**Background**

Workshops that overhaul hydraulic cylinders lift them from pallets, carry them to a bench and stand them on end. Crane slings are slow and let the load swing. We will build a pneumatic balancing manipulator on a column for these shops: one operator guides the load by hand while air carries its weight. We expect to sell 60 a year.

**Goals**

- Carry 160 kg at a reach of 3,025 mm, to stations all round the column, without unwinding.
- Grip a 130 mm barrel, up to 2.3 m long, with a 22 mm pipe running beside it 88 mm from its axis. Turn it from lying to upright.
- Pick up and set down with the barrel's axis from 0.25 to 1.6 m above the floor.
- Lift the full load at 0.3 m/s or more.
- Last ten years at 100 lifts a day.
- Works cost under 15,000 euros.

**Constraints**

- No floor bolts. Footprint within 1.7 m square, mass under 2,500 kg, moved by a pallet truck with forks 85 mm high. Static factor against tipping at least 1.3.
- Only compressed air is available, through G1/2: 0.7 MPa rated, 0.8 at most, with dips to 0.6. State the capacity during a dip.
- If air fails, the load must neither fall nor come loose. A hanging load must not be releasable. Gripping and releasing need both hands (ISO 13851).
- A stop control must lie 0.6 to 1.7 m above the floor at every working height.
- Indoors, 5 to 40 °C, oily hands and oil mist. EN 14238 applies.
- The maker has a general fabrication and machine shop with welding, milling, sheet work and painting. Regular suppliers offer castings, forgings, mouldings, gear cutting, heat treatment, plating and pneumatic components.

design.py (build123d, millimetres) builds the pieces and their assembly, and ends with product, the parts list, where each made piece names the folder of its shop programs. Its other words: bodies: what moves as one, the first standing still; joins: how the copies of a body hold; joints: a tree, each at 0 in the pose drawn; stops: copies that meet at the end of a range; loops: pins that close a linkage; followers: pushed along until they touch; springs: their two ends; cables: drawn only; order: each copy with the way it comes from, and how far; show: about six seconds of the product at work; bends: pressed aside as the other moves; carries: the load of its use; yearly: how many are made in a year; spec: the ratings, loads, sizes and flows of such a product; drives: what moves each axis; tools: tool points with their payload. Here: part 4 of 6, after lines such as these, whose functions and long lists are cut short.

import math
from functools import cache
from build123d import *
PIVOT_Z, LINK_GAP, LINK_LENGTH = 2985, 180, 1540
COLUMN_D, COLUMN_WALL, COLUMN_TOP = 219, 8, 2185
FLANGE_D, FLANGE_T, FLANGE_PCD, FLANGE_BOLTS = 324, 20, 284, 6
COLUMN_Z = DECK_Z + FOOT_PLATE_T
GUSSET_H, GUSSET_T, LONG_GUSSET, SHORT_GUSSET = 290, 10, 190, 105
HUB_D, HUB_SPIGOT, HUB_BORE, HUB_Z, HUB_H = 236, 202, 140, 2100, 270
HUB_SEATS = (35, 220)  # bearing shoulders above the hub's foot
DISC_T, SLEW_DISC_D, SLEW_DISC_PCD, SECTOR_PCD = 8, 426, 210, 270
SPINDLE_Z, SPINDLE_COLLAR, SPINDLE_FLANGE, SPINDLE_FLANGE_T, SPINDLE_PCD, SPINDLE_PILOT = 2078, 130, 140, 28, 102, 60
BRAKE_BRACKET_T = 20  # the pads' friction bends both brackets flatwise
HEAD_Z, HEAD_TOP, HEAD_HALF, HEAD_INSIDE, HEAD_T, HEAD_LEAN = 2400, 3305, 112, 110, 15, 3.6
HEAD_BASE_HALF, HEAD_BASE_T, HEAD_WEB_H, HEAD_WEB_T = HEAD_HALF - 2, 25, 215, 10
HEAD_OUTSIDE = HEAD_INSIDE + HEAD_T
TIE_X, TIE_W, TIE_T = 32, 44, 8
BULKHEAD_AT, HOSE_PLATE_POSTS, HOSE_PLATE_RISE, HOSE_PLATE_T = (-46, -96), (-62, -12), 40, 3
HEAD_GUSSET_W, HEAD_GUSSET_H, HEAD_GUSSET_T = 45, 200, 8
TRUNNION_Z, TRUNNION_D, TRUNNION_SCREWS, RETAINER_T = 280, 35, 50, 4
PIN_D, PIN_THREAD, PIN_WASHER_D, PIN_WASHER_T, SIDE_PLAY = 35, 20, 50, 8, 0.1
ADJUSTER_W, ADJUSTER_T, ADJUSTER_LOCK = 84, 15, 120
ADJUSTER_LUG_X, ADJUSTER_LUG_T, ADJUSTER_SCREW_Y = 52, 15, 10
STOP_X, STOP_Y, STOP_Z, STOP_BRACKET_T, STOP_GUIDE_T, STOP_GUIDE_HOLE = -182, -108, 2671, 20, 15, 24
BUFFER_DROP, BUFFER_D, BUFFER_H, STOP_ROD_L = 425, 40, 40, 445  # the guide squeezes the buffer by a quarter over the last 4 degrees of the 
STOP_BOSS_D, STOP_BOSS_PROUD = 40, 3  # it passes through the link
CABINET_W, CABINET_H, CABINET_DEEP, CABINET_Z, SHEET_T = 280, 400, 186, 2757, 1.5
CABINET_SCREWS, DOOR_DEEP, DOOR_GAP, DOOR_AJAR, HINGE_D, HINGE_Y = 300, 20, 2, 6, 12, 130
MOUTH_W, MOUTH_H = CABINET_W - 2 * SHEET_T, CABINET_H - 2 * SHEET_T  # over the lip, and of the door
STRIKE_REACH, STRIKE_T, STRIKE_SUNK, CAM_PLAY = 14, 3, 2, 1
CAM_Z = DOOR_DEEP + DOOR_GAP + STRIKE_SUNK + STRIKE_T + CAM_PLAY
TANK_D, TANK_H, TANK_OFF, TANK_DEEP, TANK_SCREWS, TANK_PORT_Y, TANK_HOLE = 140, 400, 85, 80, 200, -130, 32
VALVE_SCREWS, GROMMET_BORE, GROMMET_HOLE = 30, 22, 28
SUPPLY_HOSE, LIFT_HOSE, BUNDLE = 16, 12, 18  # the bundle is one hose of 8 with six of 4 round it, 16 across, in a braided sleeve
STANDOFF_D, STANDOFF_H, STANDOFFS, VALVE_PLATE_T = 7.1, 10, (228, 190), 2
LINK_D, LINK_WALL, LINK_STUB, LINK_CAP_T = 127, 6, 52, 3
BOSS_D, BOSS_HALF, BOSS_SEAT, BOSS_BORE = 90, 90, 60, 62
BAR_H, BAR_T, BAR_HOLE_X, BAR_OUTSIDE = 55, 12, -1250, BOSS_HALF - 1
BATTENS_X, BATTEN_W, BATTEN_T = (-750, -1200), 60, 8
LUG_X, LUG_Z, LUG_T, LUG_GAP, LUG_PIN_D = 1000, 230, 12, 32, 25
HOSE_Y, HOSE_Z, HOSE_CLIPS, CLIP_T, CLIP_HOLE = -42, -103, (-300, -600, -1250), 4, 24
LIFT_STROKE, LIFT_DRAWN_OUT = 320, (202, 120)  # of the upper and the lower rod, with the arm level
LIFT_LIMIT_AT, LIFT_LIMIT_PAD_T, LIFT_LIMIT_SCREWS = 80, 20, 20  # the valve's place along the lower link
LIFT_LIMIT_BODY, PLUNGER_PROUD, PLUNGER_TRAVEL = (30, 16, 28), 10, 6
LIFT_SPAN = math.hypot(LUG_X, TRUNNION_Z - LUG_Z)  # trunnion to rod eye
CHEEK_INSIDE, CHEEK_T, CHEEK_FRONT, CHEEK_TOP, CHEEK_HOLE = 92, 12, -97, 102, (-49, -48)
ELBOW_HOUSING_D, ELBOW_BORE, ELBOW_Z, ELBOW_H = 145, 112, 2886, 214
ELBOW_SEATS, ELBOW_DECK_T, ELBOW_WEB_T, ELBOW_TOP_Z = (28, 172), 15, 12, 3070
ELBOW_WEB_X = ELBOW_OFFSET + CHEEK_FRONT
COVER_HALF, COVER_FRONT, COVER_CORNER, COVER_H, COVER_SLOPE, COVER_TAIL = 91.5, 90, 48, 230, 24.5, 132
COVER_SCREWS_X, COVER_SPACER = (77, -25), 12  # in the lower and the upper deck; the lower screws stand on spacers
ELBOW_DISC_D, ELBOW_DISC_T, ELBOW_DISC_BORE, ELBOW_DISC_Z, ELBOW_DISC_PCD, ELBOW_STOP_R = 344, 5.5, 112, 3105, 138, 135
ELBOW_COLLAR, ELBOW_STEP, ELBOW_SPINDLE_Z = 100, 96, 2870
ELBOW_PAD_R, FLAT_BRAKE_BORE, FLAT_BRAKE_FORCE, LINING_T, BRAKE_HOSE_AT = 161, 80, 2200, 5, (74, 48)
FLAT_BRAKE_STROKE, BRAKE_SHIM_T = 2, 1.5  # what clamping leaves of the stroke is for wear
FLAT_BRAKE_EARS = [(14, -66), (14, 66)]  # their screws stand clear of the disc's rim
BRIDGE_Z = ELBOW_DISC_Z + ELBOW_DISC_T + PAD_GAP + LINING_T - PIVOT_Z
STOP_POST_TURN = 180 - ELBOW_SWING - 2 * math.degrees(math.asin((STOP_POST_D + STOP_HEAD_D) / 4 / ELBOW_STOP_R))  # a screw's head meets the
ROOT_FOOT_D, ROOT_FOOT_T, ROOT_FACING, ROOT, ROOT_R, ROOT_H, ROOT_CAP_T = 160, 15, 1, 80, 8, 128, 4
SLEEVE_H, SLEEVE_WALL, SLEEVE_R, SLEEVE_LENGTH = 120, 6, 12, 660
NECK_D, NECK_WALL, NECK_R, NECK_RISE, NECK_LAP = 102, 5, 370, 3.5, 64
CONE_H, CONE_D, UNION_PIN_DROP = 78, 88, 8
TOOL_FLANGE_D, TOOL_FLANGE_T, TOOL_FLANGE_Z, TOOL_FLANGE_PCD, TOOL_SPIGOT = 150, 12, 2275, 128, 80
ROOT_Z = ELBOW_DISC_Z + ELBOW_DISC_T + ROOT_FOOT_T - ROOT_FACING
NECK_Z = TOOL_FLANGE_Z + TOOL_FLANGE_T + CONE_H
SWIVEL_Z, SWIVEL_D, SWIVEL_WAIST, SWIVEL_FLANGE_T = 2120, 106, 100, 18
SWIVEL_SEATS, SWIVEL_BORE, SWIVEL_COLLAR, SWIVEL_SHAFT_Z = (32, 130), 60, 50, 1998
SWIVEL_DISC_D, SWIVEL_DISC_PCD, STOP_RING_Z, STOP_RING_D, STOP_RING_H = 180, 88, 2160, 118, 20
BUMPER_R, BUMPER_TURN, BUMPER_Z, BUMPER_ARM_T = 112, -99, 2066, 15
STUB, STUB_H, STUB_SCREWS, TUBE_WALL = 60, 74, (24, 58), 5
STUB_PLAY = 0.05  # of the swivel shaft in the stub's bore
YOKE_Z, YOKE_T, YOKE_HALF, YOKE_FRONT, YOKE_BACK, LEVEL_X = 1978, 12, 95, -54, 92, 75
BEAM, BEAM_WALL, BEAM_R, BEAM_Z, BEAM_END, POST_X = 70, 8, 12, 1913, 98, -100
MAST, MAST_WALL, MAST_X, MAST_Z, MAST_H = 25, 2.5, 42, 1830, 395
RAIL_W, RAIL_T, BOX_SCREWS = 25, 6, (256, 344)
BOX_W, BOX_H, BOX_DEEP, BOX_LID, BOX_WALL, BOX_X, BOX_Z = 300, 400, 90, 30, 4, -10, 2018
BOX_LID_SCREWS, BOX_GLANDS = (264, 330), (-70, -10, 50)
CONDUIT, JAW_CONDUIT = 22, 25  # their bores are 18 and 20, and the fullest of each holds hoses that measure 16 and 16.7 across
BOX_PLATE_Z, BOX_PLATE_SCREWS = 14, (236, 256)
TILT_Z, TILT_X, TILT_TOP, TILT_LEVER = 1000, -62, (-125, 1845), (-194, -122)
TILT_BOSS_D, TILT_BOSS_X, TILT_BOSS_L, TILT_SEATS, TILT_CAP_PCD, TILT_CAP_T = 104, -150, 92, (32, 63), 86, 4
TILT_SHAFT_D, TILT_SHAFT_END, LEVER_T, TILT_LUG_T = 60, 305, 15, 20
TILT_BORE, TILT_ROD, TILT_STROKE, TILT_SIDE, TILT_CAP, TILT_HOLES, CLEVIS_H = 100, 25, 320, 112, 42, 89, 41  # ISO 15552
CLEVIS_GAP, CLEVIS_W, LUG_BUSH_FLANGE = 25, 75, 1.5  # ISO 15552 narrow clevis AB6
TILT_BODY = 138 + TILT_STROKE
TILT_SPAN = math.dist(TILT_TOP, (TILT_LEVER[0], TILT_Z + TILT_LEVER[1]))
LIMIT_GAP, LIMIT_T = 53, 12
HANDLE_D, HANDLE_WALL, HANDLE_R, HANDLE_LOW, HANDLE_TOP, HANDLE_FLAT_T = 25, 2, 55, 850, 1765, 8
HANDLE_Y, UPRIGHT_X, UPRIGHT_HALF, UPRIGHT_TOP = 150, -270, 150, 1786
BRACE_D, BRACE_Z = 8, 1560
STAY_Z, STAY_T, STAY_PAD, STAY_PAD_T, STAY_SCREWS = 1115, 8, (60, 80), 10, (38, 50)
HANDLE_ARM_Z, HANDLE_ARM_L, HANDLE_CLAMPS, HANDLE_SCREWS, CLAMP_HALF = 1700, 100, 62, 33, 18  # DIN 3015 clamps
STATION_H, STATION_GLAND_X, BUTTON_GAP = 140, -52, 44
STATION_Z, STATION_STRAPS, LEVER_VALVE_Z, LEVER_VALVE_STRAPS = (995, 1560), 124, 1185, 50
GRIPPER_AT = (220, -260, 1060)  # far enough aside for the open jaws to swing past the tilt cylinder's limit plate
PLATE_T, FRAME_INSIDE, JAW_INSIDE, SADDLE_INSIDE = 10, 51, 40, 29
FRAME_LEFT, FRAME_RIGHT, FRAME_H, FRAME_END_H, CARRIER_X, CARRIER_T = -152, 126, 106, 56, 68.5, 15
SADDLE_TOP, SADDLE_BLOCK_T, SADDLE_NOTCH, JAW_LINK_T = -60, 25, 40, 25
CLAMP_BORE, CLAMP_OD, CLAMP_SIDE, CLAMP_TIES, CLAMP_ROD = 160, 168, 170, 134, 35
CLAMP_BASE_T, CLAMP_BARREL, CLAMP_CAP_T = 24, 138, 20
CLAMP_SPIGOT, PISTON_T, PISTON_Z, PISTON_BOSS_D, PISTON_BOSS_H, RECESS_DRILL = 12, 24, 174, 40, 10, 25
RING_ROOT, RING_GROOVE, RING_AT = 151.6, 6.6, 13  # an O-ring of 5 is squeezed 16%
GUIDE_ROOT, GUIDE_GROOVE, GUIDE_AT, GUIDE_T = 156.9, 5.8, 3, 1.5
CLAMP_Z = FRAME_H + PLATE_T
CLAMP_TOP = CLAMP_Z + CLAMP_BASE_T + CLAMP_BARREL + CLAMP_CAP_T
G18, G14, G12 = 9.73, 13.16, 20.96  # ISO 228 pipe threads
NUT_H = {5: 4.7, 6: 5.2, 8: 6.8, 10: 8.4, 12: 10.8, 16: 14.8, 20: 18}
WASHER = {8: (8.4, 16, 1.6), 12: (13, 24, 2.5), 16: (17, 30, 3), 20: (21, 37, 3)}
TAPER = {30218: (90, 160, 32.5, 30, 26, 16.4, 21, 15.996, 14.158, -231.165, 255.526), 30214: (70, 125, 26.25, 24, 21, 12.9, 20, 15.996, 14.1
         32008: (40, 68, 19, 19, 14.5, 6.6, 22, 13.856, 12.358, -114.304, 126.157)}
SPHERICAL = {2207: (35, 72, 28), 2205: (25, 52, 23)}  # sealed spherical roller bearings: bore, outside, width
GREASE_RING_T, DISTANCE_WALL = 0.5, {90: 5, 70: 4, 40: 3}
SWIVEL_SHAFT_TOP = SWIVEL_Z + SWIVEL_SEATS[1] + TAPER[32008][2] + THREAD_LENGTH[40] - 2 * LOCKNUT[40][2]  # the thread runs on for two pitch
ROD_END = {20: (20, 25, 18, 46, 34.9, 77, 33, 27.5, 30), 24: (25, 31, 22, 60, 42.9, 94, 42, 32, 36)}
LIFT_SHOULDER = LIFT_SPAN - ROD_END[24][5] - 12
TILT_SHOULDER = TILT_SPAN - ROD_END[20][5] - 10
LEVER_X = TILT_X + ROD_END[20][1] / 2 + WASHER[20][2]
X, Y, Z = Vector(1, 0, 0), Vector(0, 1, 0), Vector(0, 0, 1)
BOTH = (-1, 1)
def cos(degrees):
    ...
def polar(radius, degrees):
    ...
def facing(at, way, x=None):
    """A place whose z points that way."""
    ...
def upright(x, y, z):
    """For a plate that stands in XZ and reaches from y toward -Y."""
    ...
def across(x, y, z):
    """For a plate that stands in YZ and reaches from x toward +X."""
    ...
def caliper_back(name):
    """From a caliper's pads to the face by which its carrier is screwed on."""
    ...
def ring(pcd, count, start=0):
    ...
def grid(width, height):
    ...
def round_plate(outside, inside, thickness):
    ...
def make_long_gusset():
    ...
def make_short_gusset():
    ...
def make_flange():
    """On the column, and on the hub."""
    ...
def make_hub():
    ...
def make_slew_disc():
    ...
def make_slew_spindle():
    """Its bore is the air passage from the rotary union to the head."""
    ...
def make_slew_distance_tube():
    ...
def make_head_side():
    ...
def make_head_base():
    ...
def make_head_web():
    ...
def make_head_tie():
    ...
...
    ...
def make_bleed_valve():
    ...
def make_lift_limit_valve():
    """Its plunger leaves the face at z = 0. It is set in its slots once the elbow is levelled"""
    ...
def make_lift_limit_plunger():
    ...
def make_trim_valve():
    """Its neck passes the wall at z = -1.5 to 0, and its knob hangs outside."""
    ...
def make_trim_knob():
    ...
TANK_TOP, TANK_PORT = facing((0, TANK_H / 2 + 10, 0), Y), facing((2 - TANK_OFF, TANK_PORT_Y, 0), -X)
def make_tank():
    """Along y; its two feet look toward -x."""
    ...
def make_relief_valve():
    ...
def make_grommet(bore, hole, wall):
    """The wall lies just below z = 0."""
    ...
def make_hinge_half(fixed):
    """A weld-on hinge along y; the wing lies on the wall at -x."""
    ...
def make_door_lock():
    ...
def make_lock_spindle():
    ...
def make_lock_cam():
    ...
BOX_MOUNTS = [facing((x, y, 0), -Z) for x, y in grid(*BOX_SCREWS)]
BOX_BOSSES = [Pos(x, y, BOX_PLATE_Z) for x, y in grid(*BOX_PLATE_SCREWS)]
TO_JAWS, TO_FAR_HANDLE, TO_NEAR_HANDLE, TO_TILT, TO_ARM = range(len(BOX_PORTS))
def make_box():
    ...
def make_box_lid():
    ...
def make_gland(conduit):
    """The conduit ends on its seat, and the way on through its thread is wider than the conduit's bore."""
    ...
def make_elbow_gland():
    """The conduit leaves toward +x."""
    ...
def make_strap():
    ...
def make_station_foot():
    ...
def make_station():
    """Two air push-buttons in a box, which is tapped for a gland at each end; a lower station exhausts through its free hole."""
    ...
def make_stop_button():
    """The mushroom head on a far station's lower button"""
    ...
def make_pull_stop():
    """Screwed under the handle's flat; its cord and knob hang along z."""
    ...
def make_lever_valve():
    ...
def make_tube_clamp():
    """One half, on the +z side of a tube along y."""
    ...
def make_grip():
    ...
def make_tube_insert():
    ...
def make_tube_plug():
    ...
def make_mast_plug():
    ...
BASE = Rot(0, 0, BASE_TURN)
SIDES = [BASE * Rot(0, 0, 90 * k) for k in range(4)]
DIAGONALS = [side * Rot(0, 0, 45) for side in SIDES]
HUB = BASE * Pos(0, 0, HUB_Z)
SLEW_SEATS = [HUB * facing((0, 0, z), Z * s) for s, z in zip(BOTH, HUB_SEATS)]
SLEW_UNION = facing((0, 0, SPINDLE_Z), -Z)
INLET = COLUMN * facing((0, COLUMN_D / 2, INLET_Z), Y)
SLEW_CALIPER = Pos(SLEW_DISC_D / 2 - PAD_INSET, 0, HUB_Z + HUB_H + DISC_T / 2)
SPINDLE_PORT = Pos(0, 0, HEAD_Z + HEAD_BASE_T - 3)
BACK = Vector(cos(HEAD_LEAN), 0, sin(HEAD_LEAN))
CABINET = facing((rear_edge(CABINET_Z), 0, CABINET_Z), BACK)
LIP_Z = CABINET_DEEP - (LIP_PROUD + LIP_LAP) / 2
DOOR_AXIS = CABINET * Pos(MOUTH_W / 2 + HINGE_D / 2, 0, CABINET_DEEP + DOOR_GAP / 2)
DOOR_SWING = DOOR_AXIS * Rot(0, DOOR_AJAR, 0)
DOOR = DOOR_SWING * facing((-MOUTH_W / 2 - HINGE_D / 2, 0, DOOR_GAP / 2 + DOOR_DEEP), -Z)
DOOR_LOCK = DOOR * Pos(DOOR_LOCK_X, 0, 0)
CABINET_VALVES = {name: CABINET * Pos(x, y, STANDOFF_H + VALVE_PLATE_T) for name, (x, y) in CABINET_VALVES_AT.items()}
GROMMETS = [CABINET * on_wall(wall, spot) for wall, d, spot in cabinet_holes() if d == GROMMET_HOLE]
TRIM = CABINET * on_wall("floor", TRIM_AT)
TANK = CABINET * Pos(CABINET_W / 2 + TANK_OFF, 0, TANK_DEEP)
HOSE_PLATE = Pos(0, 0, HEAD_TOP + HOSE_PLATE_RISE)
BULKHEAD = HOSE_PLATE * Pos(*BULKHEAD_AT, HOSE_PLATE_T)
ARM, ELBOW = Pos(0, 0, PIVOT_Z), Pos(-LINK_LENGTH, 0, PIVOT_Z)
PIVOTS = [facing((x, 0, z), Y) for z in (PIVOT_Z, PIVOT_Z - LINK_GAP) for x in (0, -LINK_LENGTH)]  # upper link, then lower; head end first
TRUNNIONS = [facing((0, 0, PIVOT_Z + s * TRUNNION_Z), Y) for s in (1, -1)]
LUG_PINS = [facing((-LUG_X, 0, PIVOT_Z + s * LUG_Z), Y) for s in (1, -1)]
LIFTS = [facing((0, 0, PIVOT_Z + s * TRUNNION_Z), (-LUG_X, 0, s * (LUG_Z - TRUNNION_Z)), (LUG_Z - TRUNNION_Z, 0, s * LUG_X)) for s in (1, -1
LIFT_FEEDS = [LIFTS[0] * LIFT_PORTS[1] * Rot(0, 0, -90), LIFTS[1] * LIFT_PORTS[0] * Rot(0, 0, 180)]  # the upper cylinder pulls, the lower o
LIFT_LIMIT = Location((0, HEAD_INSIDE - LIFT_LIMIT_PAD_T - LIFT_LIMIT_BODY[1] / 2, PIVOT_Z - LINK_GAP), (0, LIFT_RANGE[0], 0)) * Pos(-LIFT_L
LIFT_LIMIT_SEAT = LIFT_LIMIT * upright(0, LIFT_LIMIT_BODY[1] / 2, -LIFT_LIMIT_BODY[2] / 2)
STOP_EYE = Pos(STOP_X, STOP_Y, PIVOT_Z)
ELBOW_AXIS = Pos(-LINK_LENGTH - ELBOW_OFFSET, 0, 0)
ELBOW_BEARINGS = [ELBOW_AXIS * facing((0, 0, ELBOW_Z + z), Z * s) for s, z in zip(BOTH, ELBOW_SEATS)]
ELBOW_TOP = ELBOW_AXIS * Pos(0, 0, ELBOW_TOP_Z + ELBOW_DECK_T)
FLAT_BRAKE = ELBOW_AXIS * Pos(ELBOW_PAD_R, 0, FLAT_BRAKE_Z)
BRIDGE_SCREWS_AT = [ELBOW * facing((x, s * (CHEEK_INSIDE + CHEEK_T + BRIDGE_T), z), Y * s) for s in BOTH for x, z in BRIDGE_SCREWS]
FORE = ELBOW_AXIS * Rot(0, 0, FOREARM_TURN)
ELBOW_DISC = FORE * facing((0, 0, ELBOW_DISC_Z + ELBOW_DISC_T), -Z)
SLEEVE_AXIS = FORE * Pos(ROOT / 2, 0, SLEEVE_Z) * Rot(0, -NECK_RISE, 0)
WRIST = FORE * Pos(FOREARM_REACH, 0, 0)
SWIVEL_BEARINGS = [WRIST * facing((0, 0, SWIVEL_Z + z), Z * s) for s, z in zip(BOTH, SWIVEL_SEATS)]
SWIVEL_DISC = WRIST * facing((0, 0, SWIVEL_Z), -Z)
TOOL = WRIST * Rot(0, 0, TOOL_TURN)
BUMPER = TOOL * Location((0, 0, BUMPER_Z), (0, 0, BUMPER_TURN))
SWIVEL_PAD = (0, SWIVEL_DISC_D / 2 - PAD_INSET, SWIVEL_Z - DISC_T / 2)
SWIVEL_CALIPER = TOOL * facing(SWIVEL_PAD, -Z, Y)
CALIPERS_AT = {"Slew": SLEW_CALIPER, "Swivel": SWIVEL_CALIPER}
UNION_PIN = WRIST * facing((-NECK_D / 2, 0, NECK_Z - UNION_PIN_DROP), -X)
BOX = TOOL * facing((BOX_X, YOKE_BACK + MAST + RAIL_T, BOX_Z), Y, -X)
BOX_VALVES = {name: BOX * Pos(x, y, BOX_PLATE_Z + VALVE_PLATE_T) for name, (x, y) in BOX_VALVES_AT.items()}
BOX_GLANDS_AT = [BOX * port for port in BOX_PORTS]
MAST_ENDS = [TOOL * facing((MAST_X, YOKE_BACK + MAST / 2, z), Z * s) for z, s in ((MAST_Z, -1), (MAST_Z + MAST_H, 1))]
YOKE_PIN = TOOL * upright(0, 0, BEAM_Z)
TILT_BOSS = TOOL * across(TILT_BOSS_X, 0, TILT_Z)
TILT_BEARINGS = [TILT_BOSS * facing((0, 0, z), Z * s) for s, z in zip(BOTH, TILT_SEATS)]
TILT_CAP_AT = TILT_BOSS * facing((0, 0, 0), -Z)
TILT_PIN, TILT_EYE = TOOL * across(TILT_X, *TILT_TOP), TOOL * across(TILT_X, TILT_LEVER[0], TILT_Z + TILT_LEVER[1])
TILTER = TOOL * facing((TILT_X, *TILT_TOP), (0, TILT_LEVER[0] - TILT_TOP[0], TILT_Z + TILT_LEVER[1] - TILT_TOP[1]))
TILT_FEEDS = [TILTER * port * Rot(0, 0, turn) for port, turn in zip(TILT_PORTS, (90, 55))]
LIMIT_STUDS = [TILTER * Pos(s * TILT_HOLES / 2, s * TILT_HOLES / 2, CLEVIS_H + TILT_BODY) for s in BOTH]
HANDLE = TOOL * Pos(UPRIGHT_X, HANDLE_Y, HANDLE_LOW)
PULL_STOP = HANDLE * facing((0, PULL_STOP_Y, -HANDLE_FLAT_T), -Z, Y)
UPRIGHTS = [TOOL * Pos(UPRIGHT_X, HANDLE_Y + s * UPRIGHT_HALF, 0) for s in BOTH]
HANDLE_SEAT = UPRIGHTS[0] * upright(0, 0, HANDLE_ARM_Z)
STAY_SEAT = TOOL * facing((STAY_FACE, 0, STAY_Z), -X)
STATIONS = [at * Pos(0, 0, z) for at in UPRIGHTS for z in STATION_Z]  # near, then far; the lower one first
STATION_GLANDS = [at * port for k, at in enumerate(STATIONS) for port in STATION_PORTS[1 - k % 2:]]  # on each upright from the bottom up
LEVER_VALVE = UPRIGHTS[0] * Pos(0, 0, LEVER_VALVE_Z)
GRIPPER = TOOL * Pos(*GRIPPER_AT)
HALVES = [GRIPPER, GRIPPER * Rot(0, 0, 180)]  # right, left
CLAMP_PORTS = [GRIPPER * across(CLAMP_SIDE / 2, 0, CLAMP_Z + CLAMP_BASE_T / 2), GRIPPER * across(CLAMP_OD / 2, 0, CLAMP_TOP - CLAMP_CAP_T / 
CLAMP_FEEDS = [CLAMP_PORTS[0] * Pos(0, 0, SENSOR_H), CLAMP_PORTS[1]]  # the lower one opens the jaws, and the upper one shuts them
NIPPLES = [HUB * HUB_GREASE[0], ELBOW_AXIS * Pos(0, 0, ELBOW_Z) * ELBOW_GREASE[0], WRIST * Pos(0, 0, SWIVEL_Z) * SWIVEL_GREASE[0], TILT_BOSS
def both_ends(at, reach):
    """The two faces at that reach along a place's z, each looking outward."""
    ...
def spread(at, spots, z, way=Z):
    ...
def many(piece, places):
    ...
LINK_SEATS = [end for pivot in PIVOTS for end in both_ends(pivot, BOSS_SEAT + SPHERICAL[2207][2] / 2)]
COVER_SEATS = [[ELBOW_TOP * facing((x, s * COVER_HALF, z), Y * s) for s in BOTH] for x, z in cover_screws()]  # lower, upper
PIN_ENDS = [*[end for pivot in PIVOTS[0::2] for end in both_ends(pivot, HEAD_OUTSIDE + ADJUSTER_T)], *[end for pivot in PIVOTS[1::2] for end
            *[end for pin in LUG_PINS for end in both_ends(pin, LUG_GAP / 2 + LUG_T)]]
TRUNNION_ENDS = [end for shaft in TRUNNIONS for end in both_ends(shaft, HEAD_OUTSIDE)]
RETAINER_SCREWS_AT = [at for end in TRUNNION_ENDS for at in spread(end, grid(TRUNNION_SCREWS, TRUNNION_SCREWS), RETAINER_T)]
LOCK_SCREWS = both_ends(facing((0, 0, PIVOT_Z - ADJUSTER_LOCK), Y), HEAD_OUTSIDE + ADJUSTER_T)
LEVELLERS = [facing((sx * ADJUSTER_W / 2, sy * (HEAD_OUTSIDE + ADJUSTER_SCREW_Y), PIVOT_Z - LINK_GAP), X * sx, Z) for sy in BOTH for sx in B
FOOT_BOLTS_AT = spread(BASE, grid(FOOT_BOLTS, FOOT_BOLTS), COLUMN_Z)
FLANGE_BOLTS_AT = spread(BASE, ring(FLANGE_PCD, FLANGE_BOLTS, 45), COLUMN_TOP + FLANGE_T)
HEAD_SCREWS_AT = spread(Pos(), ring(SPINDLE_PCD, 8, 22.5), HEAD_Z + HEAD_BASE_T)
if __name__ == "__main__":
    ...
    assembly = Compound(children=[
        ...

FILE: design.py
        *many(make_long_gusset(), [side * upright(COLUMN_D / 2, GUSSET_T / 2, COLUMN_Z) for side in DIAGONALS]),  # Long gusset
        *many(make_short_gusset(), [side * upright(COLUMN_D / 2, GUSSET_T / 2, COLUMN_Z) for side in SIDES]),  # Short gusset
        BASE * Pos(0, 0, COLUMN_TOP - FLANGE_T) * make_flange(),  # Column flange-1
        *many(make_washer(20), FOOT_BOLTS_AT),  # Foot washer
        *many(make_bolt(20, 80), [at * Pos(0, 0, WASHER[20][2]) for at in FOOT_BOLTS_AT]),  # Foot bolt
        INLET * make_inlet(),  # Air inlet-1
        HUB * make_hub(),  # Hub-1
        BASE * Pos(0, 0, COLUMN_TOP) * make_flange(),  # Hub flange-1
        *many(make_bolt(16, 60), FLANGE_BOLTS_AT),  # Flange bolt
        *many(make_nut(16), [at * facing((0, 0, -2 * FLANGE_T), -Z) for at in FLANGE_BOLTS_AT]),  # Flange nut
        *many(make_taper_cup(30218), SLEW_SEATS),  # Slew bearing cup
        *many(make_taper_cone(30218), SLEW_SEATS),  # Slew bearing cone
        HUB * Pos(0, 0, HUB_H - 13) * make_seal(SPINDLE_COLLAR, TAPER[30218][1], 12),  # Slew seal-1
        HUB * Pos(0, 0, HUB_H) * make_slew_disc(),  # Slew disc-1
        *many(make_sunk_screw(8, 20), spread(HUB, ring(SLEW_DISC_PCD, 6), HUB_H + DISC_T)),  # Slew disc screw
        *many(make_cap_screw(8, 8), spread(HUB, ring(SECTOR_PCD, 4, 20), HUB_H, -Z)),  # Sector screw
        Pos(0, 0, SPINDLE_Z) * make_slew_spindle(),  # Slew spindle-1
        HUB * Pos(0, 0, sum(HUB_SEATS) / 2) * make_slew_distance_tube(),  # Slew distance tube-1
        SLEW_SEATS[0] * Pos(0, 0, TAPER[30218][2]) * make_grease_ring(30218),  # Slew grease ring-1
        SLEW_SEATS[0] * Pos(0, 0, TAPER[30218][2] + GREASE_RING_T) * make_locknut(90),  # Slew locknut-1
        *many(make_grease_nipple(), NIPPLES),  # Grease nipple
        SLEW_UNION * make_union_rotor(),  # Slew union rotor-1
        SLEW_UNION * make_union_body(),  # Slew union body-1
        Pos(0, 0, HEAD_Z) * make_head_base(),  # Head base-1
        *many(make_head_side(), [upright(0, y, PIVOT_Z) for y in (-HEAD_INSIDE, HEAD_OUTSIDE)]),  # Head side
        facing((HEAD_BASE_HALF - HEAD_WEB_T / cos(HEAD_LEAN), 0, HEAD_Z + HEAD_BASE_T), BACK) * make_head_web(),  # Head web-1
        Pos(TIE_X, 0, HEAD_TOP) * make_head_tie(),  # Head tie-1
        *many(make_head_gusset(), [facing((HEAD_GUSSET_T / 2 * (1 + s) - HEAD_BASE_HALF, s * HEAD_INSIDE, HEAD_Z + HEAD_BASE_T), X * -s, Y * -s) for s in BOTH]),  # Head gusset
        *many(make_adjuster_lug(), [facing((sx * ADJUSTER_LUG_X, sy * HEAD_OUTSIDE, PIVOT_Z - LINK_GAP), X * sx, Y * sy) for sy in BOTH for sx in BOTH]),  # Adjuster lug
        upright(STOP_X, -HEAD_OUTSIDE, STOP_Z) * make_stop_bracket(),  # Stop bracket-1
        Pos(STOP_X, STOP_Y, STOP_Z) * make_stop_guide(),  # Stop guide-1
        SLEW_CALIPER * upright(0, caliper_back("Slew") + BRAKE_BRACKET_T, 0) * make_slew_brake_bracket(),  # Slew brake bracket-1
        Pos(0, 0, HEAD_Z) * make_sector_arm(),  # Sector arm-1
        *many(make_washer(16), HEAD_SCREWS_AT),  # Head washer
        *many(make_cap_screw(16, 50), [at * Pos(0, 0, WASHER[16][2]) for at in HEAD_SCREWS_AT]),  # Head screw
        SLEW_CALIPER * make_caliper_carrier("Slew"),  # Slew caliper carrier-1
        SLEW_CALIPER * make_caliper("Slew"),  # Slew caliper-1
        SLEW_CALIPER * make_caliper_piston("Slew"),  # Slew caliper piston-1
        SWIVEL_CALIPER * make_caliper_carrier("Swivel"),  # Swivel caliper carrier-1
        SWIVEL_CALIPER * make_caliper("Swivel"),  # Swivel caliper-1
        SWIVEL_CALIPER * make_caliper_piston("Swivel"),  # Swivel caliper piston-1
        *many(make_cap_screw(8, 30), [at * mount * Pos(0, 0, BRAKE_BRACKET_T) for name, at in CALIPERS_AT.items() for mount in caliper_mounts(name)]),  # Caliper screw
        SPINDLE_PORT * make_elbow_fitting(G12, SUPPLY_HOSE),  # Supply elbow-1
        LIFT_LIMIT_SEAT * Pos(0, 0, -LIFT_LIMIT_PAD_T) * make_lift_limit_pad(),  # Lift limit pad-1
        LIFT_LIMIT * make_lift_limit_valve(),  # Lift limit valve-1
        LIFT_LIMIT * make_lift_limit_plunger(),  # Lift limit plunger-1
        *many(make_cap_screw(5, 25), spread(LIFT_LIMIT_SEAT, [(s * LIFT_LIMIT_SCREWS / 2, 0) for s in BOTH], LIFT_LIMIT_BODY[1])),  # Lift limit screw
        *many(make_bush(5.3, 10, HOSE_PLATE_RISE), spread(HOSE_PLATE, hose_plate_posts(), -HOSE_PLATE_RISE)),  # Hose plate spacer
        HOSE_PLATE * make_hose_plate(),  # Hose plate-1
        *many(make_cap_screw(5, 50), spread(HOSE_PLATE, hose_plate_posts(), HOSE_PLATE_T)),  # Hose plate screw
        BULKHEAD * make_bulkhead(),  # Bulkhead fitting-1
        BULKHEAD * facing((0, 0, -HOSE_PLATE_T), -Z) * make_nut(20, True),  # Bulkhead nut-1
        CABINET * make_cabinet(),  # Cabinet-1
        *many(make_long_lip(), [CABINET * facing((s * MOUTH_W / 2, 0, LIP_Z), X * -s) for s in BOTH]),  # Long lip
        *many(make_short_lip(), [CABINET * facing((0, s * MOUTH_H / 2, LIP_Z), Y * -s) for s in BOTH]),  # Short lip
        *many(make_cap_screw(8, 16), spread(CABINET, grid(2 * HEAD_INSIDE + HEAD_T, CABINET_SCREWS), SHEET_T)),  # Cabinet screw
        *many(make_hinge_half(True), [DOOR_AXIS * Pos(0, s * HINGE_Y, 0) for s in BOTH]),  # Hinge pin half
        *many(make_hinge_half(False), [DOOR_SWING * Pos(0, s * HINGE_Y, 0) for s in BOTH]),  # Hinge socket half
        DOOR * make_door(),  # Door-1
        DOOR_LOCK * make_door_lock(),  # Door lock-1
        DOOR_LOCK * Pos(0, 0, SHEET_T) * make_nut(20, True),  # Door lock nut-1
        DOOR_LOCK * make_lock_spindle(),  # Lock spindle-1
        DOOR_LOCK * Pos(0, 0, CAM_Z) * make_lock_cam(),  # Lock cam-1
        DOOR_LOCK * Pos(0, 0, CAM_Z + 3) * make_button_screw(6, 12),  # Lock cam screw-1
        CABINET * Pos(SHEET_T - MOUTH_W / 2, 0, CABINET_DEEP - STRIKE_SUNK - STRIKE_T) * make_lock_strike(),  # Lock strike-1
        *many(round_plate(STANDOFF_D, 5, STANDOFF_H), spread(CABINET, grid(*STANDOFFS), 0)),  # Standoff
        CABINET * Pos(0, 0, STANDOFF_H) * make_cabinet_plate(),  # Cabinet plate-1
        *many(make_button_screw(5, 10), spread(CABINET, grid(*STANDOFFS), STANDOFF_H + VALVE_PLATE_T)),  # Cabinet plate screw
        CABINET_VALVES["manifold"] * valve_block("store manifold"),  # Supply manifold-1
        *many(make_grommet(GROMMET_BORE, GROMMET_HOLE, SHEET_T), GROMMETS),  # Grommet
        CABINET_VALVES["filter"] * make_filter_regulator(),  # Filter regulator-1
        CABINET_VALVES["relay"] * make_relay_valve(),  # Relay valve-1
        *many(make_regulator(), [CABINET_VALVES[name] for name in ("no-load", "load")]),  # Balance regulator
        CABINET_VALVES["blocking"] * make_blocking_valve(),  # Blocking valve-1
        *many(make_threshold_valve(), [CABINET_VALVES[name] for name in ("guard", "under", "over")]),  # Threshold valve
        CABINET_VALVES["selector"] * make_pilot_valve(),  # Pilot valve-1
        CABINET_VALVES["dump"] * make_spring_valve(),  # Spring valve-1
        CABINET_VALVES["bleed"] * make_bleed_valve(),  # Bleed valve-1
        *many(valve_block("logic"), [CABINET_VALVES["cut-off"], *[BOX_VALVES[name] for name in ("run", "interlock", "hold", "load")]]),  # Logic valve
        *many(make_button_screw(5, 10), [at * mount * Pos(0, 0, VALVE_PLATE_T) for at in CABINET_VALVES.values() for mount in VALVE_MOUNTS]),  # Cabinet valve screw
        TRIM * make_trim_valve(),  # Trim valve-1
        TRIM * make_nut(12, True),  # Trim valve nut-1
        TRIM * make_trim_knob(),  # Trim knob-1
        TANK * make_tank(),  # Air tank-1
        TANK * TANK_TOP * make_relief_valve(),  # Relief valve-1
        TANK * TANK_PORT * make_straight_fitting(G12, 8),  # Tank fitting-1
        *many(make_cap_screw(8, 12), [CABINET * facing((CABINET_W / 2 - SHEET_T, s * TANK_SCREWS / 2, TANK_DEEP), -X) for s in BOTH]),  # Tank screw
        upright(0, 0, PIVOT_Z) * make_link_tube(),  # Link tube-1
        *many(make_link_boss(), PIVOTS),  # Link boss
        *many(make_link_bar(), [upright(0, y, PIVOT_Z - LINK_GAP) for y in (BAR_T - BAR_OUTSIDE, BAR_OUTSIDE)]),  # Link bar
        *many(make_link_batten(), [Pos(x, 0, PIVOT_Z - LINK_GAP - BATTEN_T / 2) for x in BATTENS_X]),  # Link batten
        *many(make_cylinder_lug(), [ARM * Rot(turn, 0, 0) * upright(-LUG_X, y, LUG_Z) for turn in (0, 180) for y in (-LUG_GAP / 2, LUG_GAP / 2 + LUG_T)]),  # Cylinder lug
        upright(STOP_X, LINK_D / 2 + STOP_BOSS_PROUD, PIVOT_Z) * make_stop_boss(),  # Stop boss-1
        *many(make_hose_clip(), [across(x, 0, PIVOT_Z) for x in HOSE_CLIPS]),  # Hose clip
        *many(make_grommet(BUNDLE + 1, CLIP_HOLE, CLIP_T), [across(x + CLIP_T, HOSE_Y, PIVOT_Z + HOSE_Z) for x in HOSE_CLIPS]),  # Clip grommet
        *many(make_link_cap(), [across(x, 0, PIVOT_Z) for x in (LINK_STUB - LINK_CAP_T, -LINK_LENGTH - LINK_STUB)]),  # Link cap
        *many(make_spherical_outer(2207), LINK_SEATS),  # Link bearing outer
        *many(make_spherical_inner(2207), LINK_SEATS),  # Link bearing inner
        *many(make_head_spacer(), [end for pivot in PIVOTS[0::2] for end in both_ends(pivot, BOSS_SEAT + SPHERICAL[2207][2])]),  # Head spacer
        *many(make_elbow_spacer(), [end for pivot in PIVOTS[1::2] for end in both_ends(pivot, BOSS_SEAT + SPHERICAL[2207][2])]),  # Elbow spacer
        *many(make_head_pin(), PIVOTS[0::2]),  # Head pin
        *many(make_elbow_pin(), PIVOTS[1::2]),  # Elbow pin
        *many(make_lug_pin(), LUG_PINS),  # Lug pin
        *many(make_end_washer(), PIN_ENDS),  # End washer
        *many(make_sunk_screw(10, 25), [end * Pos(0, 0, PIN_WASHER_T) for end in PIN_ENDS]),  # End screw
        *many(make_adjuster(), [upright(0, y, PIVOT_Z) for y in (-HEAD_OUTSIDE, HEAD_OUTSIDE + ADJUSTER_T)]),  # Adjuster
        *many(make_washer(12), LOCK_SCREWS),  # Adjuster washer
        *many(make_cap_screw(12, 30), [at * Pos(0, 0, WASHER[12][2]) for at in LOCK_SCREWS]),  # Adjuster lock screw
        *many(make_set_screw(10, 40), [at * Pos(0, 0, 40) for at in LEVELLERS]),  # Adjuster screw
        *many(make_nut(10, True), [at * Pos(0, 0, ADJUSTER_LUG_X + ADJUSTER_LUG_T - ADJUSTER_W / 2) for at in LEVELLERS]),  # Adjuster nut
        *many(make_trunnion(), TRUNNIONS),  # Trunnion
        *many(make_set_screw(8, 12), [at * facing((0, 0, -TRUNNION_D / 2 - 12), -Z) for at in LIFTS]),  # Trunnion set screw
        *many(make_spherical_outer(2205), [end * Pos(0, 0, -SPHERICAL[2205][2] / 2) for end in TRUNNION_ENDS]),  # Trunnion bearing outer
        *many(make_spherical_inner(2205), [end * Pos(0, 0, -SPHERICAL[2205][2] / 2) for end in TRUNNION_ENDS]),  # Trunnion bearing inner
        *many(make_retainer(), TRUNNION_ENDS),  # Bearing retainer
        *many(make_washer(8), RETAINER_SCREWS_AT),  # Retainer washer
        *many(make_cap_screw(8, 16), [at * Pos(0, 0, WASHER[8][2]) for at in RETAINER_SCREWS_AT]),  # Retainer screw
        *many(make_lift_cylinder(), LIFTS),  # Lift cylinder
        LIFTS[0] * make_lift_rod(LIFT_DRAWN_OUT[0]),  # Upper lift rod-1
        LIFTS[1] * make_lift_rod(LIFT_DRAWN_OUT[1]),  # Lower lift rod-1
        *many(make_bellows(), LIFTS),  # Bellows
        *many(make_nut(24, True), [at * Pos(0, 0, LIFT_SHOULDER) for at in LIFTS]),  # Lift rod nut
        *many(make_rod_end(24), [at * Pos(0, 0, LIFT_SPAN) for at in LIFTS]),  # Lift rod end
        *many(make_rod_end_ball(24), LUG_PINS),  # Lift rod end ball
        *many(make_valve_elbow(G12, LIFT_HOSE), LIFT_FEEDS),  # Lift elbow
        *many(make_silencer(), [LIFTS[0] * LIFT_PORTS[0], LIFTS[1] * LIFT_PORTS[1]]),  # Silencer
        STOP_EYE * make_rod_end(20),  # Stop rod end-1
        STOP_EYE * Rot(90, 0, 0) * make_rod_end_ball(20),  # Stop rod end ball-1
        STOP_EYE * upright(0, -ROD_END[20][1] / 2, 0) * make_cap_screw(20, 55),  # Stop rod screw-1
        STOP_EYE * Pos(0, 0, -46) * make_stud(20, STOP_ROD_L),  # Stop rod-1
        STOP_EYE * facing((0, 0, -BUFFER_DROP), -Z) * make_bush(19.6, BUFFER_D, BUFFER_H),  # Stop buffer-1
        STOP_EYE * facing((0, 0, -BUFFER_DROP - BUFFER_H), -Z) * make_washer(20),  # Stop washer-1
        *many(make_nut(20, True), [STOP_EYE * facing((0, 0, -drop), -Z) for drop in (ROD_END[20][5], *[BUFFER_DROP + BUFFER_H + WASHER[20][2] + 10 * k for k in (0, 1)])]),  # Stop nut
        *many(make_cheek(), [ELBOW * upright(0, y, 0) for y in (-CHEEK_INSIDE, CHEEK_INSIDE + CHEEK_T)]),  # Cheek
        ELBOW_AXIS * Pos(0, 0, ELBOW_Z) * make_lower_deck(),  # Elbow lower deck-1
        ELBOW_AXIS * Pos(0, 0, ELBOW_TOP_Z) * make_upper_deck(),  # Elbow upper deck-1
        ELBOW_AXIS * across(ELBOW_WEB_X, 0, (ELBOW_Z + ELBOW_DECK_T + ELBOW_TOP_Z) / 2) * make_elbow_web(),  # Elbow web-1
        ELBOW_AXIS * Pos(0, 0, ELBOW_Z) * make_elbow_housing(),  # Elbow housing-1
        *many(make_taper_cup(30214), ELBOW_BEARINGS),  # Elbow bearing cup
        *many(make_taper_cone(30214), ELBOW_BEARINGS),  # Elbow bearing cone
        ELBOW_AXIS * Pos(0, 0, ELBOW_Z + ELBOW_H - 13) * make_seal(ELBOW_COLLAR, TAPER[30214][1], 12),  # Elbow seal-1
        *many(make_elbow_stop_post(), spread(ELBOW_TOP, [polar(ELBOW_STOP_R, s * STOP_POST_TURN) for s in BOTH], -ELBOW_DECK_T)),  # Elbow stop post
        FLAT_BRAKE * Pos(0, 0, -BRAKE_SHIM_T) * make_brake_shim(),  # Elbow brake shim-1
        FLAT_BRAKE * make_flat_brake(),  # Elbow brake-1
        FLAT_BRAKE * make_flat_brake_piston(),  # Elbow brake piston-1
        *many(make_cap_screw(6, 20), spread(FLAT_BRAKE, FLAT_BRAKE_EARS, FLAT_BRAKE_EAR_T)),  # Elbow brake screw
        ELBOW * make_brake_bridge(),  # Brake bridge-1
        ELBOW_AXIS * Pos(ELBOW_PAD_R + 2, 0, PIVOT_Z + BRIDGE_Z - LINING_T) * make_lining(),  # Bridge lining-1
        *many(make_washer(8), BRIDGE_SCREWS_AT),  # Bridge washer
        *many(make_cap_screw(8, 20), [at * Pos(0, 0, WASHER[8][2]) for at in BRIDGE_SCREWS_AT]),  # Bridge screw
        ELBOW_TOP * make_elbow_cover(),  # Elbow cover-1
        ELBOW_TOP * Pos(-COVER_FRONT, 0, -COVER_H) * Rot(0, COVER_SLOPE, 0) * Pos(0, 0, -SHEET_T) * make_cover_floor(),  # Cover floor-1
        *many(make_cap_screw(6, 12), COVER_SEATS[1]),  # Cover screw
        *many(make_bush(6.4, 12, COVER_SPACER), COVER_SEATS[0]),  # Cover spacer
        *many(make_cap_screw(6, 25), [at * Pos(0, 0, COVER_SPACER) for at in COVER_SEATS[0]]),  # Cover spacer screw
        FORE * Pos(0, 0, ELBOW_SPINDLE_Z) * make_elbow_spindle(),  # Elbow spindle-1
        FORE * Pos(0, 0, ELBOW_Z + sum(ELBOW_SEATS) / 2) * make_elbow_distance_tube(),  # Elbow distance tube-1
        ELBOW_BEARINGS[0] * Pos(0, 0, TAPER[30214][2]) * make_grease_ring(30214),  # Elbow grease ring-1
        ELBOW_BEARINGS[0] * Pos(0, 0, TAPER[30214][2] + GREASE_RING_T) * make_locknut(70),  # Elbow locknut-1
        ELBOW_DISC * make_elbow_disc(),  # Elbow disc-1
        *many(make_sunk_screw(8, 16), spread(ELBOW_DISC, ring(ELBOW_DISC_PCD, 4, 45), ELBOW_DISC_T)),  # Elbow disc screw
        ELBOW_DISC * Pos(ELBOW_STOP_R, 0, ELBOW_DISC_T) * make_cap_screw(12, 20),  # Elbow stop screw-1
        FORE * Pos(ELBOW_STOP_R, 0, ELBOW_DISC_Z + ELBOW_DISC_T) * make_nut(12),  # Elbow stop nut-1
        FORE * facing((0, 0, ROOT_Z), -Z) * make_root_foot(),  # Root foot-1
        FORE * Pos(0, 0, ROOT_Z) * make_root_post(),  # Root post-1
        FORE * Pos(0, 0, ROOT_Z + ROOT_H) * make_root_cap(),  # Root cap-1

        SLEEVE_AXIS * make_sleeve(),  # Forearm sleeve-1
        WRIST * Pos(0, 0, NECK_Z) * make_gooseneck(),  # Gooseneck-1
        SLEEVE_AXIS * facing((SLEEVE_LENGTH - NECK_LAP, 0, 0), -X) * make_neck_nose(),  # Neck nose-1
        WRIST * Pos(0, 0, NECK_Z - CONE_H) * make_neck_cone(),  # Neck cone-1
        WRIST * Pos(0, 0, TOOL_FLANGE_Z) * make_tool_flange(),  # Tool flange-1
        WRIST * Pos(0, 0, SWIVEL_Z) * make_swivel_housing(),  # Swivel housing-1
        *many(make_cap_screw(8, 40), spread(WRIST, ring(TOOL_FLANGE_PCD, 6), TOOL_FLANGE_Z + TOOL_FLANGE_T)),  # Swivel screw
        *many(make_nut(8), spread(WRIST, ring(TOOL_FLANGE_PCD, 6), TOOL_FLANGE_Z - SWIVEL_FLANGE_T, -Z)),  # Swivel nut
        WRIST * Pos(0, 0, STOP_RING_Z) * make_stop_ring(),  # Stop ring-1
        WRIST * across(SWIVEL_D / 2 + 6, 0, STOP_RING_Z + STOP_RING_H / 2) * make_set_screw(6, 6),  # Stop ring screw-1
        *many(make_taper_cup(32008), [*SWIVEL_BEARINGS, *TILT_BEARINGS]),  # Tool bearing cup
        *many(make_taper_cone(32008), [*SWIVEL_BEARINGS, *TILT_BEARINGS]),  # Tool bearing cone
        *many(make_seal(SWIVEL_COLLAR, TAPER[32008][1], 8), [SWIVEL_BEARINGS[0] * Pos(0, 0, 23), TILT_BEARINGS[1] * Pos(0, 0, 20.5)]),  # Tool seal
        *many(make_locknut(40), [at * Pos(0, 0, TAPER[32008][2]) for at in (SWIVEL_BEARINGS[1], TILT_BEARINGS[0])]),  # Tool locknut
        SWIVEL_DISC * make_swivel_disc(),  # Swivel disc-1
        *many(make_sunk_screw(6, 16), spread(SWIVEL_DISC, ring(SWIVEL_DISC_PCD, 4, 45), DISC_T)),  # Swivel disc screw
        TOOL * Pos(0, 0, SWIVEL_SHAFT_Z) * make_swivel_shaft(),  # Swivel shaft-1
        TOOL * Pos(0, 0, SWIVEL_Z + sum(SWIVEL_SEATS) / 2) * make_swivel_distance_tube(),  # Swivel distance tube-1
        TOOL * Pos(0, 0, SWIVEL_SHAFT_TOP) * make_tool_union_rotor(),  # Tool union rotor-1
        WRIST * Pos(0, 0, SWIVEL_SHAFT_TOP) * make_tool_union_body(),  # Tool union body-1
        UNION_PIN * make_set_screw(6, 25),  # Union screw-1
        BUMPER * make_bumper_arm(),  # Bumper arm-1
        BUMPER * facing(((STUB_PLAY - SWIVEL_COLLAR) / 2 - 12, 0, BUMPER_ARM_T / 2), -X) * make_set_screw(8, 12),  # Bumper set screw-1
        BUMPER * Pos(BUMPER_R, 0, BUMPER_ARM_T) * make_bumper_pin(),  # Bumper pin-1
        BUMPER * Pos(BUMPER_R, 0, BUMPER_ARM_T + 18) * make_bumper_sleeve(),  # Bumper sleeve-1
        TOOL * Pos(0, 0, YOKE_Z) * make_yoke_plate(),  # Yoke plate-1
        TOOL * Pos(0, 0, YOKE_Z + YOKE_T) * make_stub(),  # Yoke stub-1
        *many(make_cap_screw(10, 16), [TOOL * facing((s * STUB / 2, 0, YOKE_Z + YOKE_T + z), X * s) for s in BOTH for z in STUB_SCREWS]),  # Stub screw
        *many(make_yoke_ear(), [YOKE_PIN * Pos(0, 0, z) for z in (BEAM / 2 + 0.5, -BEAM / 2 - 0.5 - PLATE_T)]),  # Yoke ear
        TOOL * Pos(*SWIVEL_PAD) * across(caliper_back("Swivel"), 0, 0) * make_swivel_brake_bracket(),  # Swivel brake bracket-1
        TOOL * Pos(MAST_X, YOKE_BACK + MAST / 2, MAST_Z) * make_mast(),  # Box mast-1
        *many(make_mast_plug(), MAST_ENDS),  # Mast plug
        *many(make_box_rail(), [BOX * Pos(0, s * BOX_SCREWS[1] / 2, -RAIL_T) for s in BOTH]),  # Box rail
        *many(make_bolt(12, 55), [TOOL * Pos(s * LEVEL_X, 0, BEAM_Z + BEAM / 2 + 55) for s in BOTH]),  # Levelling bolt
        *many(make_nut(12), [TOOL * Pos(s * LEVEL_X, 0, YOKE_Z + YOKE_T) for s in BOTH]),  # Levelling nut
        YOKE_PIN * make_yoke_pin(),  # Yoke pin-1
        BOX * make_box(),  # Valve box-1
        BOX * Pos(0, 0, BOX_DEEP) * make_box_lid(),  # Valve box lid-1
        *many(make_cap_screw(6, 20), spread(BOX, grid(*BOX_LID_SCREWS), BOX_DEEP + 10)),  # Lid screw
        *many(make_cap_screw(6, 16), [BOX * mount * Pos(0, 0, RAIL_T) for mount in BOX_MOUNTS]),  # Box screw
        BOX * Pos(0, 0, BOX_PLATE_Z) * make_valve_plate(),  # Valve plate-1
        *many(make_button_screw(5, 10), [at * mount * Pos(0, 0, VALVE_PLATE_T) for at in BOX_VALVES.values() for mount in VALVE_MOUNTS]),  # Box valve screw
        BOX_VALVES["supply"] * valve_block("tool manifold"),  # Tool manifold-1
        BOX_VALVES["run line"] * valve_block("signal manifold"),  # Run manifold-1
        BOX_VALVES["tilt"] * make_centred_valve(),  # Tilt valve-1
        BOX_VALVES["grip"] * make_centred_valve(),  # Grip valve-1
        *many(valve_block("two-hand"), [BOX_VALVES[name] for name in ("close", "open")]),  # Two-hand block
        *many(valve_block("shuttle"), [BOX_VALVES[name] for name in ("close or hold", "free or run", "open or empty")]),  # Shuttle valve
        *many(make_button_screw(5, 12), [BOX * boss * Pos(0, 0, VALVE_PLATE_T) for boss in BOX_BOSSES]),  # Valve plate screw
        BOX_GLANDS_AT[TO_JAWS] * make_gland(JAW_CONDUIT),  # Jaw conduit gland-1
        *many(make_elbow_gland(), [BOX_GLANDS_AT[k] for k in (TO_TILT, TO_ARM)]),  # Elbow gland
        *many(make_gland(CONDUIT), [*[BOX_GLANDS_AT[k] for k in (TO_FAR_HANDLE, TO_NEAR_HANDLE)], *STATION_GLANDS]),  # Conduit gland
        YOKE_PIN * make_beam(),  # Cross beam-1
        TOOL * facing((POST_X, 0, TILT_Z), X, Z) * make_post(),  # Tool post-1
        TILT_BOSS * make_tilt_boss(),  # Tilt boss-1
        TILT_CAP_AT * make_tilt_cap(),  # Tilt cap-1
        *many(make_button_screw(5, 12), spread(TILT_CAP_AT, ring(TILT_CAP_PCD, 3), TILT_CAP_T)),  # Tilt cap screw
        TILT_PIN * Pos(0, 0, -TILT_LUG_T / 2) * make_tilt_lug(),  # Tilt lug-1
        *many(make_flanged_bush(), both_ends(TILT_PIN, TILT_LUG_T / 2)),  # Tilt lug bush
        TILT_PIN * make_clevis_pin(),  # Clevis pin-1
        TILT_PIN * Pos(0, 0, -CLEVIS_W / 2 - 1.55) * make_circlip(),  # Clevis circlip-1
        TILTER * make_clevis(),  # Clevis-1
        *many(make_cap_screw(10, 25), spread(TILTER, grid(TILT_HOLES, TILT_HOLES), CLEVIS_H - 12, -Z)),  # Clevis screw
        TILTER * make_tilt_cylinder(),  # Tilt cylinder-1
        TILTER * make_tilt_rod(),  # Tilt rod-1
        *many(make_valve_elbow(G12, 8, *BOTH), TILT_FEEDS),  # Tilt throttle
        *many(make_stud(10, 100), [at * Pos(0, 0, 85) for at in LIMIT_STUDS]),  # Limit stud
        *many(make_nut(10), [at * Pos(0, 0, z) for z in (0, LIMIT_GAP - NUT_H[10], LIMIT_GAP + LIMIT_T) for at in LIMIT_STUDS]),  # Limit nut
        TILTER * Pos(0, 0, CLEVIS_H + TILT_BODY + LIMIT_GAP) * make_limit_plate(),  # Limit plate-1
        TILTER * Location((0, 0, TILT_SHOULDER), (0, 0, 90)) * make_nut(20, True),  # Tilt rod nut-1
        TILTER * Location((0, 0, TILT_SPAN), (0, 0, 90)) * make_rod_end(20),  # Tilt rod end-1
        TILT_EYE * make_rod_end_ball(20),  # Tilt rod end ball-1
        TILT_EYE * Pos(0, 0, ROD_END[20][1] / 2) * make_washer(20),  # Tilt eye washer-1
        TILT_EYE * Location((0, 0, LEVER_X + LEVER_T - TILT_X), (0, 0, 30)) * make_bolt(20, 70),  # Tilt eye bolt-1
        TILT_EYE * facing((0, 0, -ROD_END[20][1] / 2), -Z) * make_insert_nut(),  # Tilt eye nut-1
        TOOL * facing((POST_X - BEAM / 2, CLAMP_HALF - 15, HANDLE_ARM_Z), -X) * make_handle_arm(),  # Handle arm-1
        HANDLE_SEAT * Pos(0, 0, -CLAMP_HALF - 8) * make_handle_seat(),  # Handle seat-1
        *many(make_tube_clamp(), [HANDLE_SEAT * facing((0, sy * HANDLE_CLAMPS / 2, 0), Z * s) for s in BOTH for sy in BOTH]),  # Tube clamp half
        HANDLE_SEAT * Pos(0, 0, CLAMP_HALF) * make_handle_cover(),  # Handle cover-1
        *many(make_cap_screw(6, 50), spread(HANDLE_SEAT, grid(HANDLE_SCREWS, HANDLE_CLAMPS), CLAMP_HALF + 6)),  # Handle screw
        HANDLE * make_hand_bar(),  # Hand bar-1
        *many(make_handle_upright(), [at * facing((0, 0, HANDLE_LOW), -Y, Z) for at in UPRIGHTS]),  # Handle upright
        TOOL * facing((UPRIGHT_X, HANDLE_Y, BRACE_Z), Y) * make_handle_brace(),  # Handle brace-1
        UPRIGHTS[0] * Pos(0, 0, STAY_Z - STAY_T / 2) * make_handle_stay(),  # Handle stay-1
        STAY_SEAT * make_stay_foot(),  # Stay foot-1
        STAY_SEAT * Pos(0, 0, -STAY_PAD_T) * make_stay_pad(),  # Stay pad-1
        *many(make_cap_screw(8, 16), spread(STAY_SEAT, grid(*STAY_SCREWS), STAY_T)),  # Stay screw
        *many(make_grip(), spread(HANDLE, handle_feet()[0::2], 0)),  # Grip
        *many(make_tube_insert(), spread(HANDLE, handle_feet(), 0)),  # Tube insert
        *many(make_tube_plug(), [at * Pos(0, 0, UPRIGHT_TOP) for at in UPRIGHTS]),  # Tube plug
        HANDLE * Pos(0, 0, -HANDLE_FLAT_T) * make_handle_flat(),  # Handle flat-1
        *many(make_button_screw(8, 25), spread(HANDLE, handle_feet(), -HANDLE_FLAT_T, -Z)),  # Handle flat screw
        *many(make_station_foot(), STATIONS[:2]),  # Button station foot
        *many(make_station(), STATIONS[:2]),  # Button station
        *many(make_station_foot(), STATIONS[2:]),  # Stop station foot
        *many(make_station(), STATIONS[2:]),  # Stop station
        *many(make_stop_button(), [at * facing((-88, 0, -BUTTON_GAP / 2), -X) for at in STATIONS[2:]]),  # Stop button
        PULL_STOP * make_pull_stop(),  # Pull stop-1
        *many(make_button_screw(5, 16), [PULL_STOP * mount * Pos(0, 0, HANDLE_FLAT_T) for mount in VALVE_MOUNTS]),  # Pull stop screw
        LEVER_VALVE * make_lever_valve(),  # Lever valve-1
        *many(make_strap(), [at * Pos(0, 0, s * gap / 2) for at, gap in [*[(at, STATION_STRAPS) for at in STATIONS], (LEVER_VALVE, LEVER_VALVE_STRAPS)] for s in BOTH]),  # Strap
        TOOL * across(0, 0, TILT_Z) * make_tilt_shaft(),  # Tilt shaft-1
        TILT_BOSS * Pos(0, 0, sum(TILT_SEATS) / 2) * make_tilt_distance_tube(),  # Tilt distance tube-1
        TOOL * across(LEVER_X, 0, TILT_Z) * make_tilt_lever(),  # Tilt lever-1
        *many(make_carrier(), [TOOL * across(GRIPPER_AT[0] + s * CARRIER_X - CARRIER_T / 2, 0, TILT_Z) for s in BOTH]),  # Carrier
        *many(make_frame_side(), [GRIPPER * upright(0, y, 0) for y in (-FRAME_INSIDE, FRAME_INSIDE + PLATE_T)]),  # Frame side
        *many(make_frame_end(), [GRIPPER * across(x, 0, FRAME_H) for x in (FRAME_LEFT + 2, FRAME_RIGHT - 4 - PLATE_T)]),  # Frame end
        GRIPPER * Pos(0, 0, FRAME_H) * make_frame_top(),  # Frame top-1
        GRIPPER * Pos(0, 0, CLAMP_Z) * make_clamp_base(),  # Clamp base-1
        GRIPPER * Pos(0, 0, CLAMP_Z + 14) * make_bush(CLAMP_ROD, CLAMP_ROD + 4, 20),  # Rod bush-1
        GRIPPER * facing((0, 0, CLAMP_Z + 7.5), -Z) * make_seal(CLAMP_ROD, CLAMP_ROD + 10, 7),  # Rod seal-1
        GRIPPER * Pos(0, 0, CLAMP_Z + CLAMP_BASE_T) * make_clamp_barrel(),  # Clamp barrel-1
        GRIPPER * facing((0, 0, CLAMP_TOP), -Z) * make_clamp_cap(),  # Clamp cap-1
        GRIPPER * Pos(0, 0, CLAMP_TOP) * make_clamp_lid(),  # Clamp lid-1
        *many(make_o_ring(), [GRIPPER * Pos(0, 0, z) for z in (CLAMP_Z + CLAMP_BASE_T + 2 + RING_GROOVE / 2, CLAMP_TOP - CLAMP_CAP_T - 2 - RING_GROOVE / 2, PISTON_Z + RING_AT + RING_GROOVE / 2)]),  # O-ring
        GRIPPER * Pos(0, 0, PISTON_Z + GUIDE_AT) * make_bush(GUIDE_ROOT, GUIDE_ROOT + 2 * GUIDE_T, GUIDE_GROOVE - 0.2),  # Guide strip-1
        *many(make_stud(12, 230), spread(GRIPPER, grid(CLAMP_TIES, CLAMP_TIES), CLAMP_TOP + PLATE_T + 12)),  # Tie rod
        *many(make_dome_nut(), spread(GRIPPER, grid(CLAMP_TIES, CLAMP_TIES), CLAMP_TOP + PLATE_T)),  # Dome nut
        *many(make_nut(12), spread(GRIPPER, grid(CLAMP_TIES, CLAMP_TIES), FRAME_H, -Z)),  # Tie rod nut
        CLAMP_PORTS[0] * make_grip_sensor(),  # Grip sensor-1
        *many(make_valve_elbow(G14, 8, *BOTH), CLAMP_FEEDS),  # Clamp throttle
        GRIPPER * Pos(0, 0, PISTON_Z) * make_piston(),  # Piston-1
        GRIPPER * Pos(0, 0, SADDLE_TOP) * make_piston_rod(),  # Piston rod-1
        GRIPPER * Pos(0, 0, SADDLE_TOP - SADDLE_BLOCK_T) * make_saddle_block(),  # Saddle block-1
        GRIPPER * facing((0, 0, SADDLE_TOP - SADDLE_BLOCK_T), -Z) * make_insert_nut(),  # Saddle nut-1
        *many(make_saddle_cheek(), [GRIPPER * upright(0, y, 0) for y in (-SADDLE_INSIDE, SADDLE_INSIDE + PLATE_T)]),  # Saddle cheek
        *many(make_saddle_rib(), [half * facing((SADDLE_NOTCH + 4 - 4 * s, s * (SADDLE_INSIDE + PLATE_T), 0), X * s, Y * s) for half in HALVES for s in BOTH]),  # Saddle rib
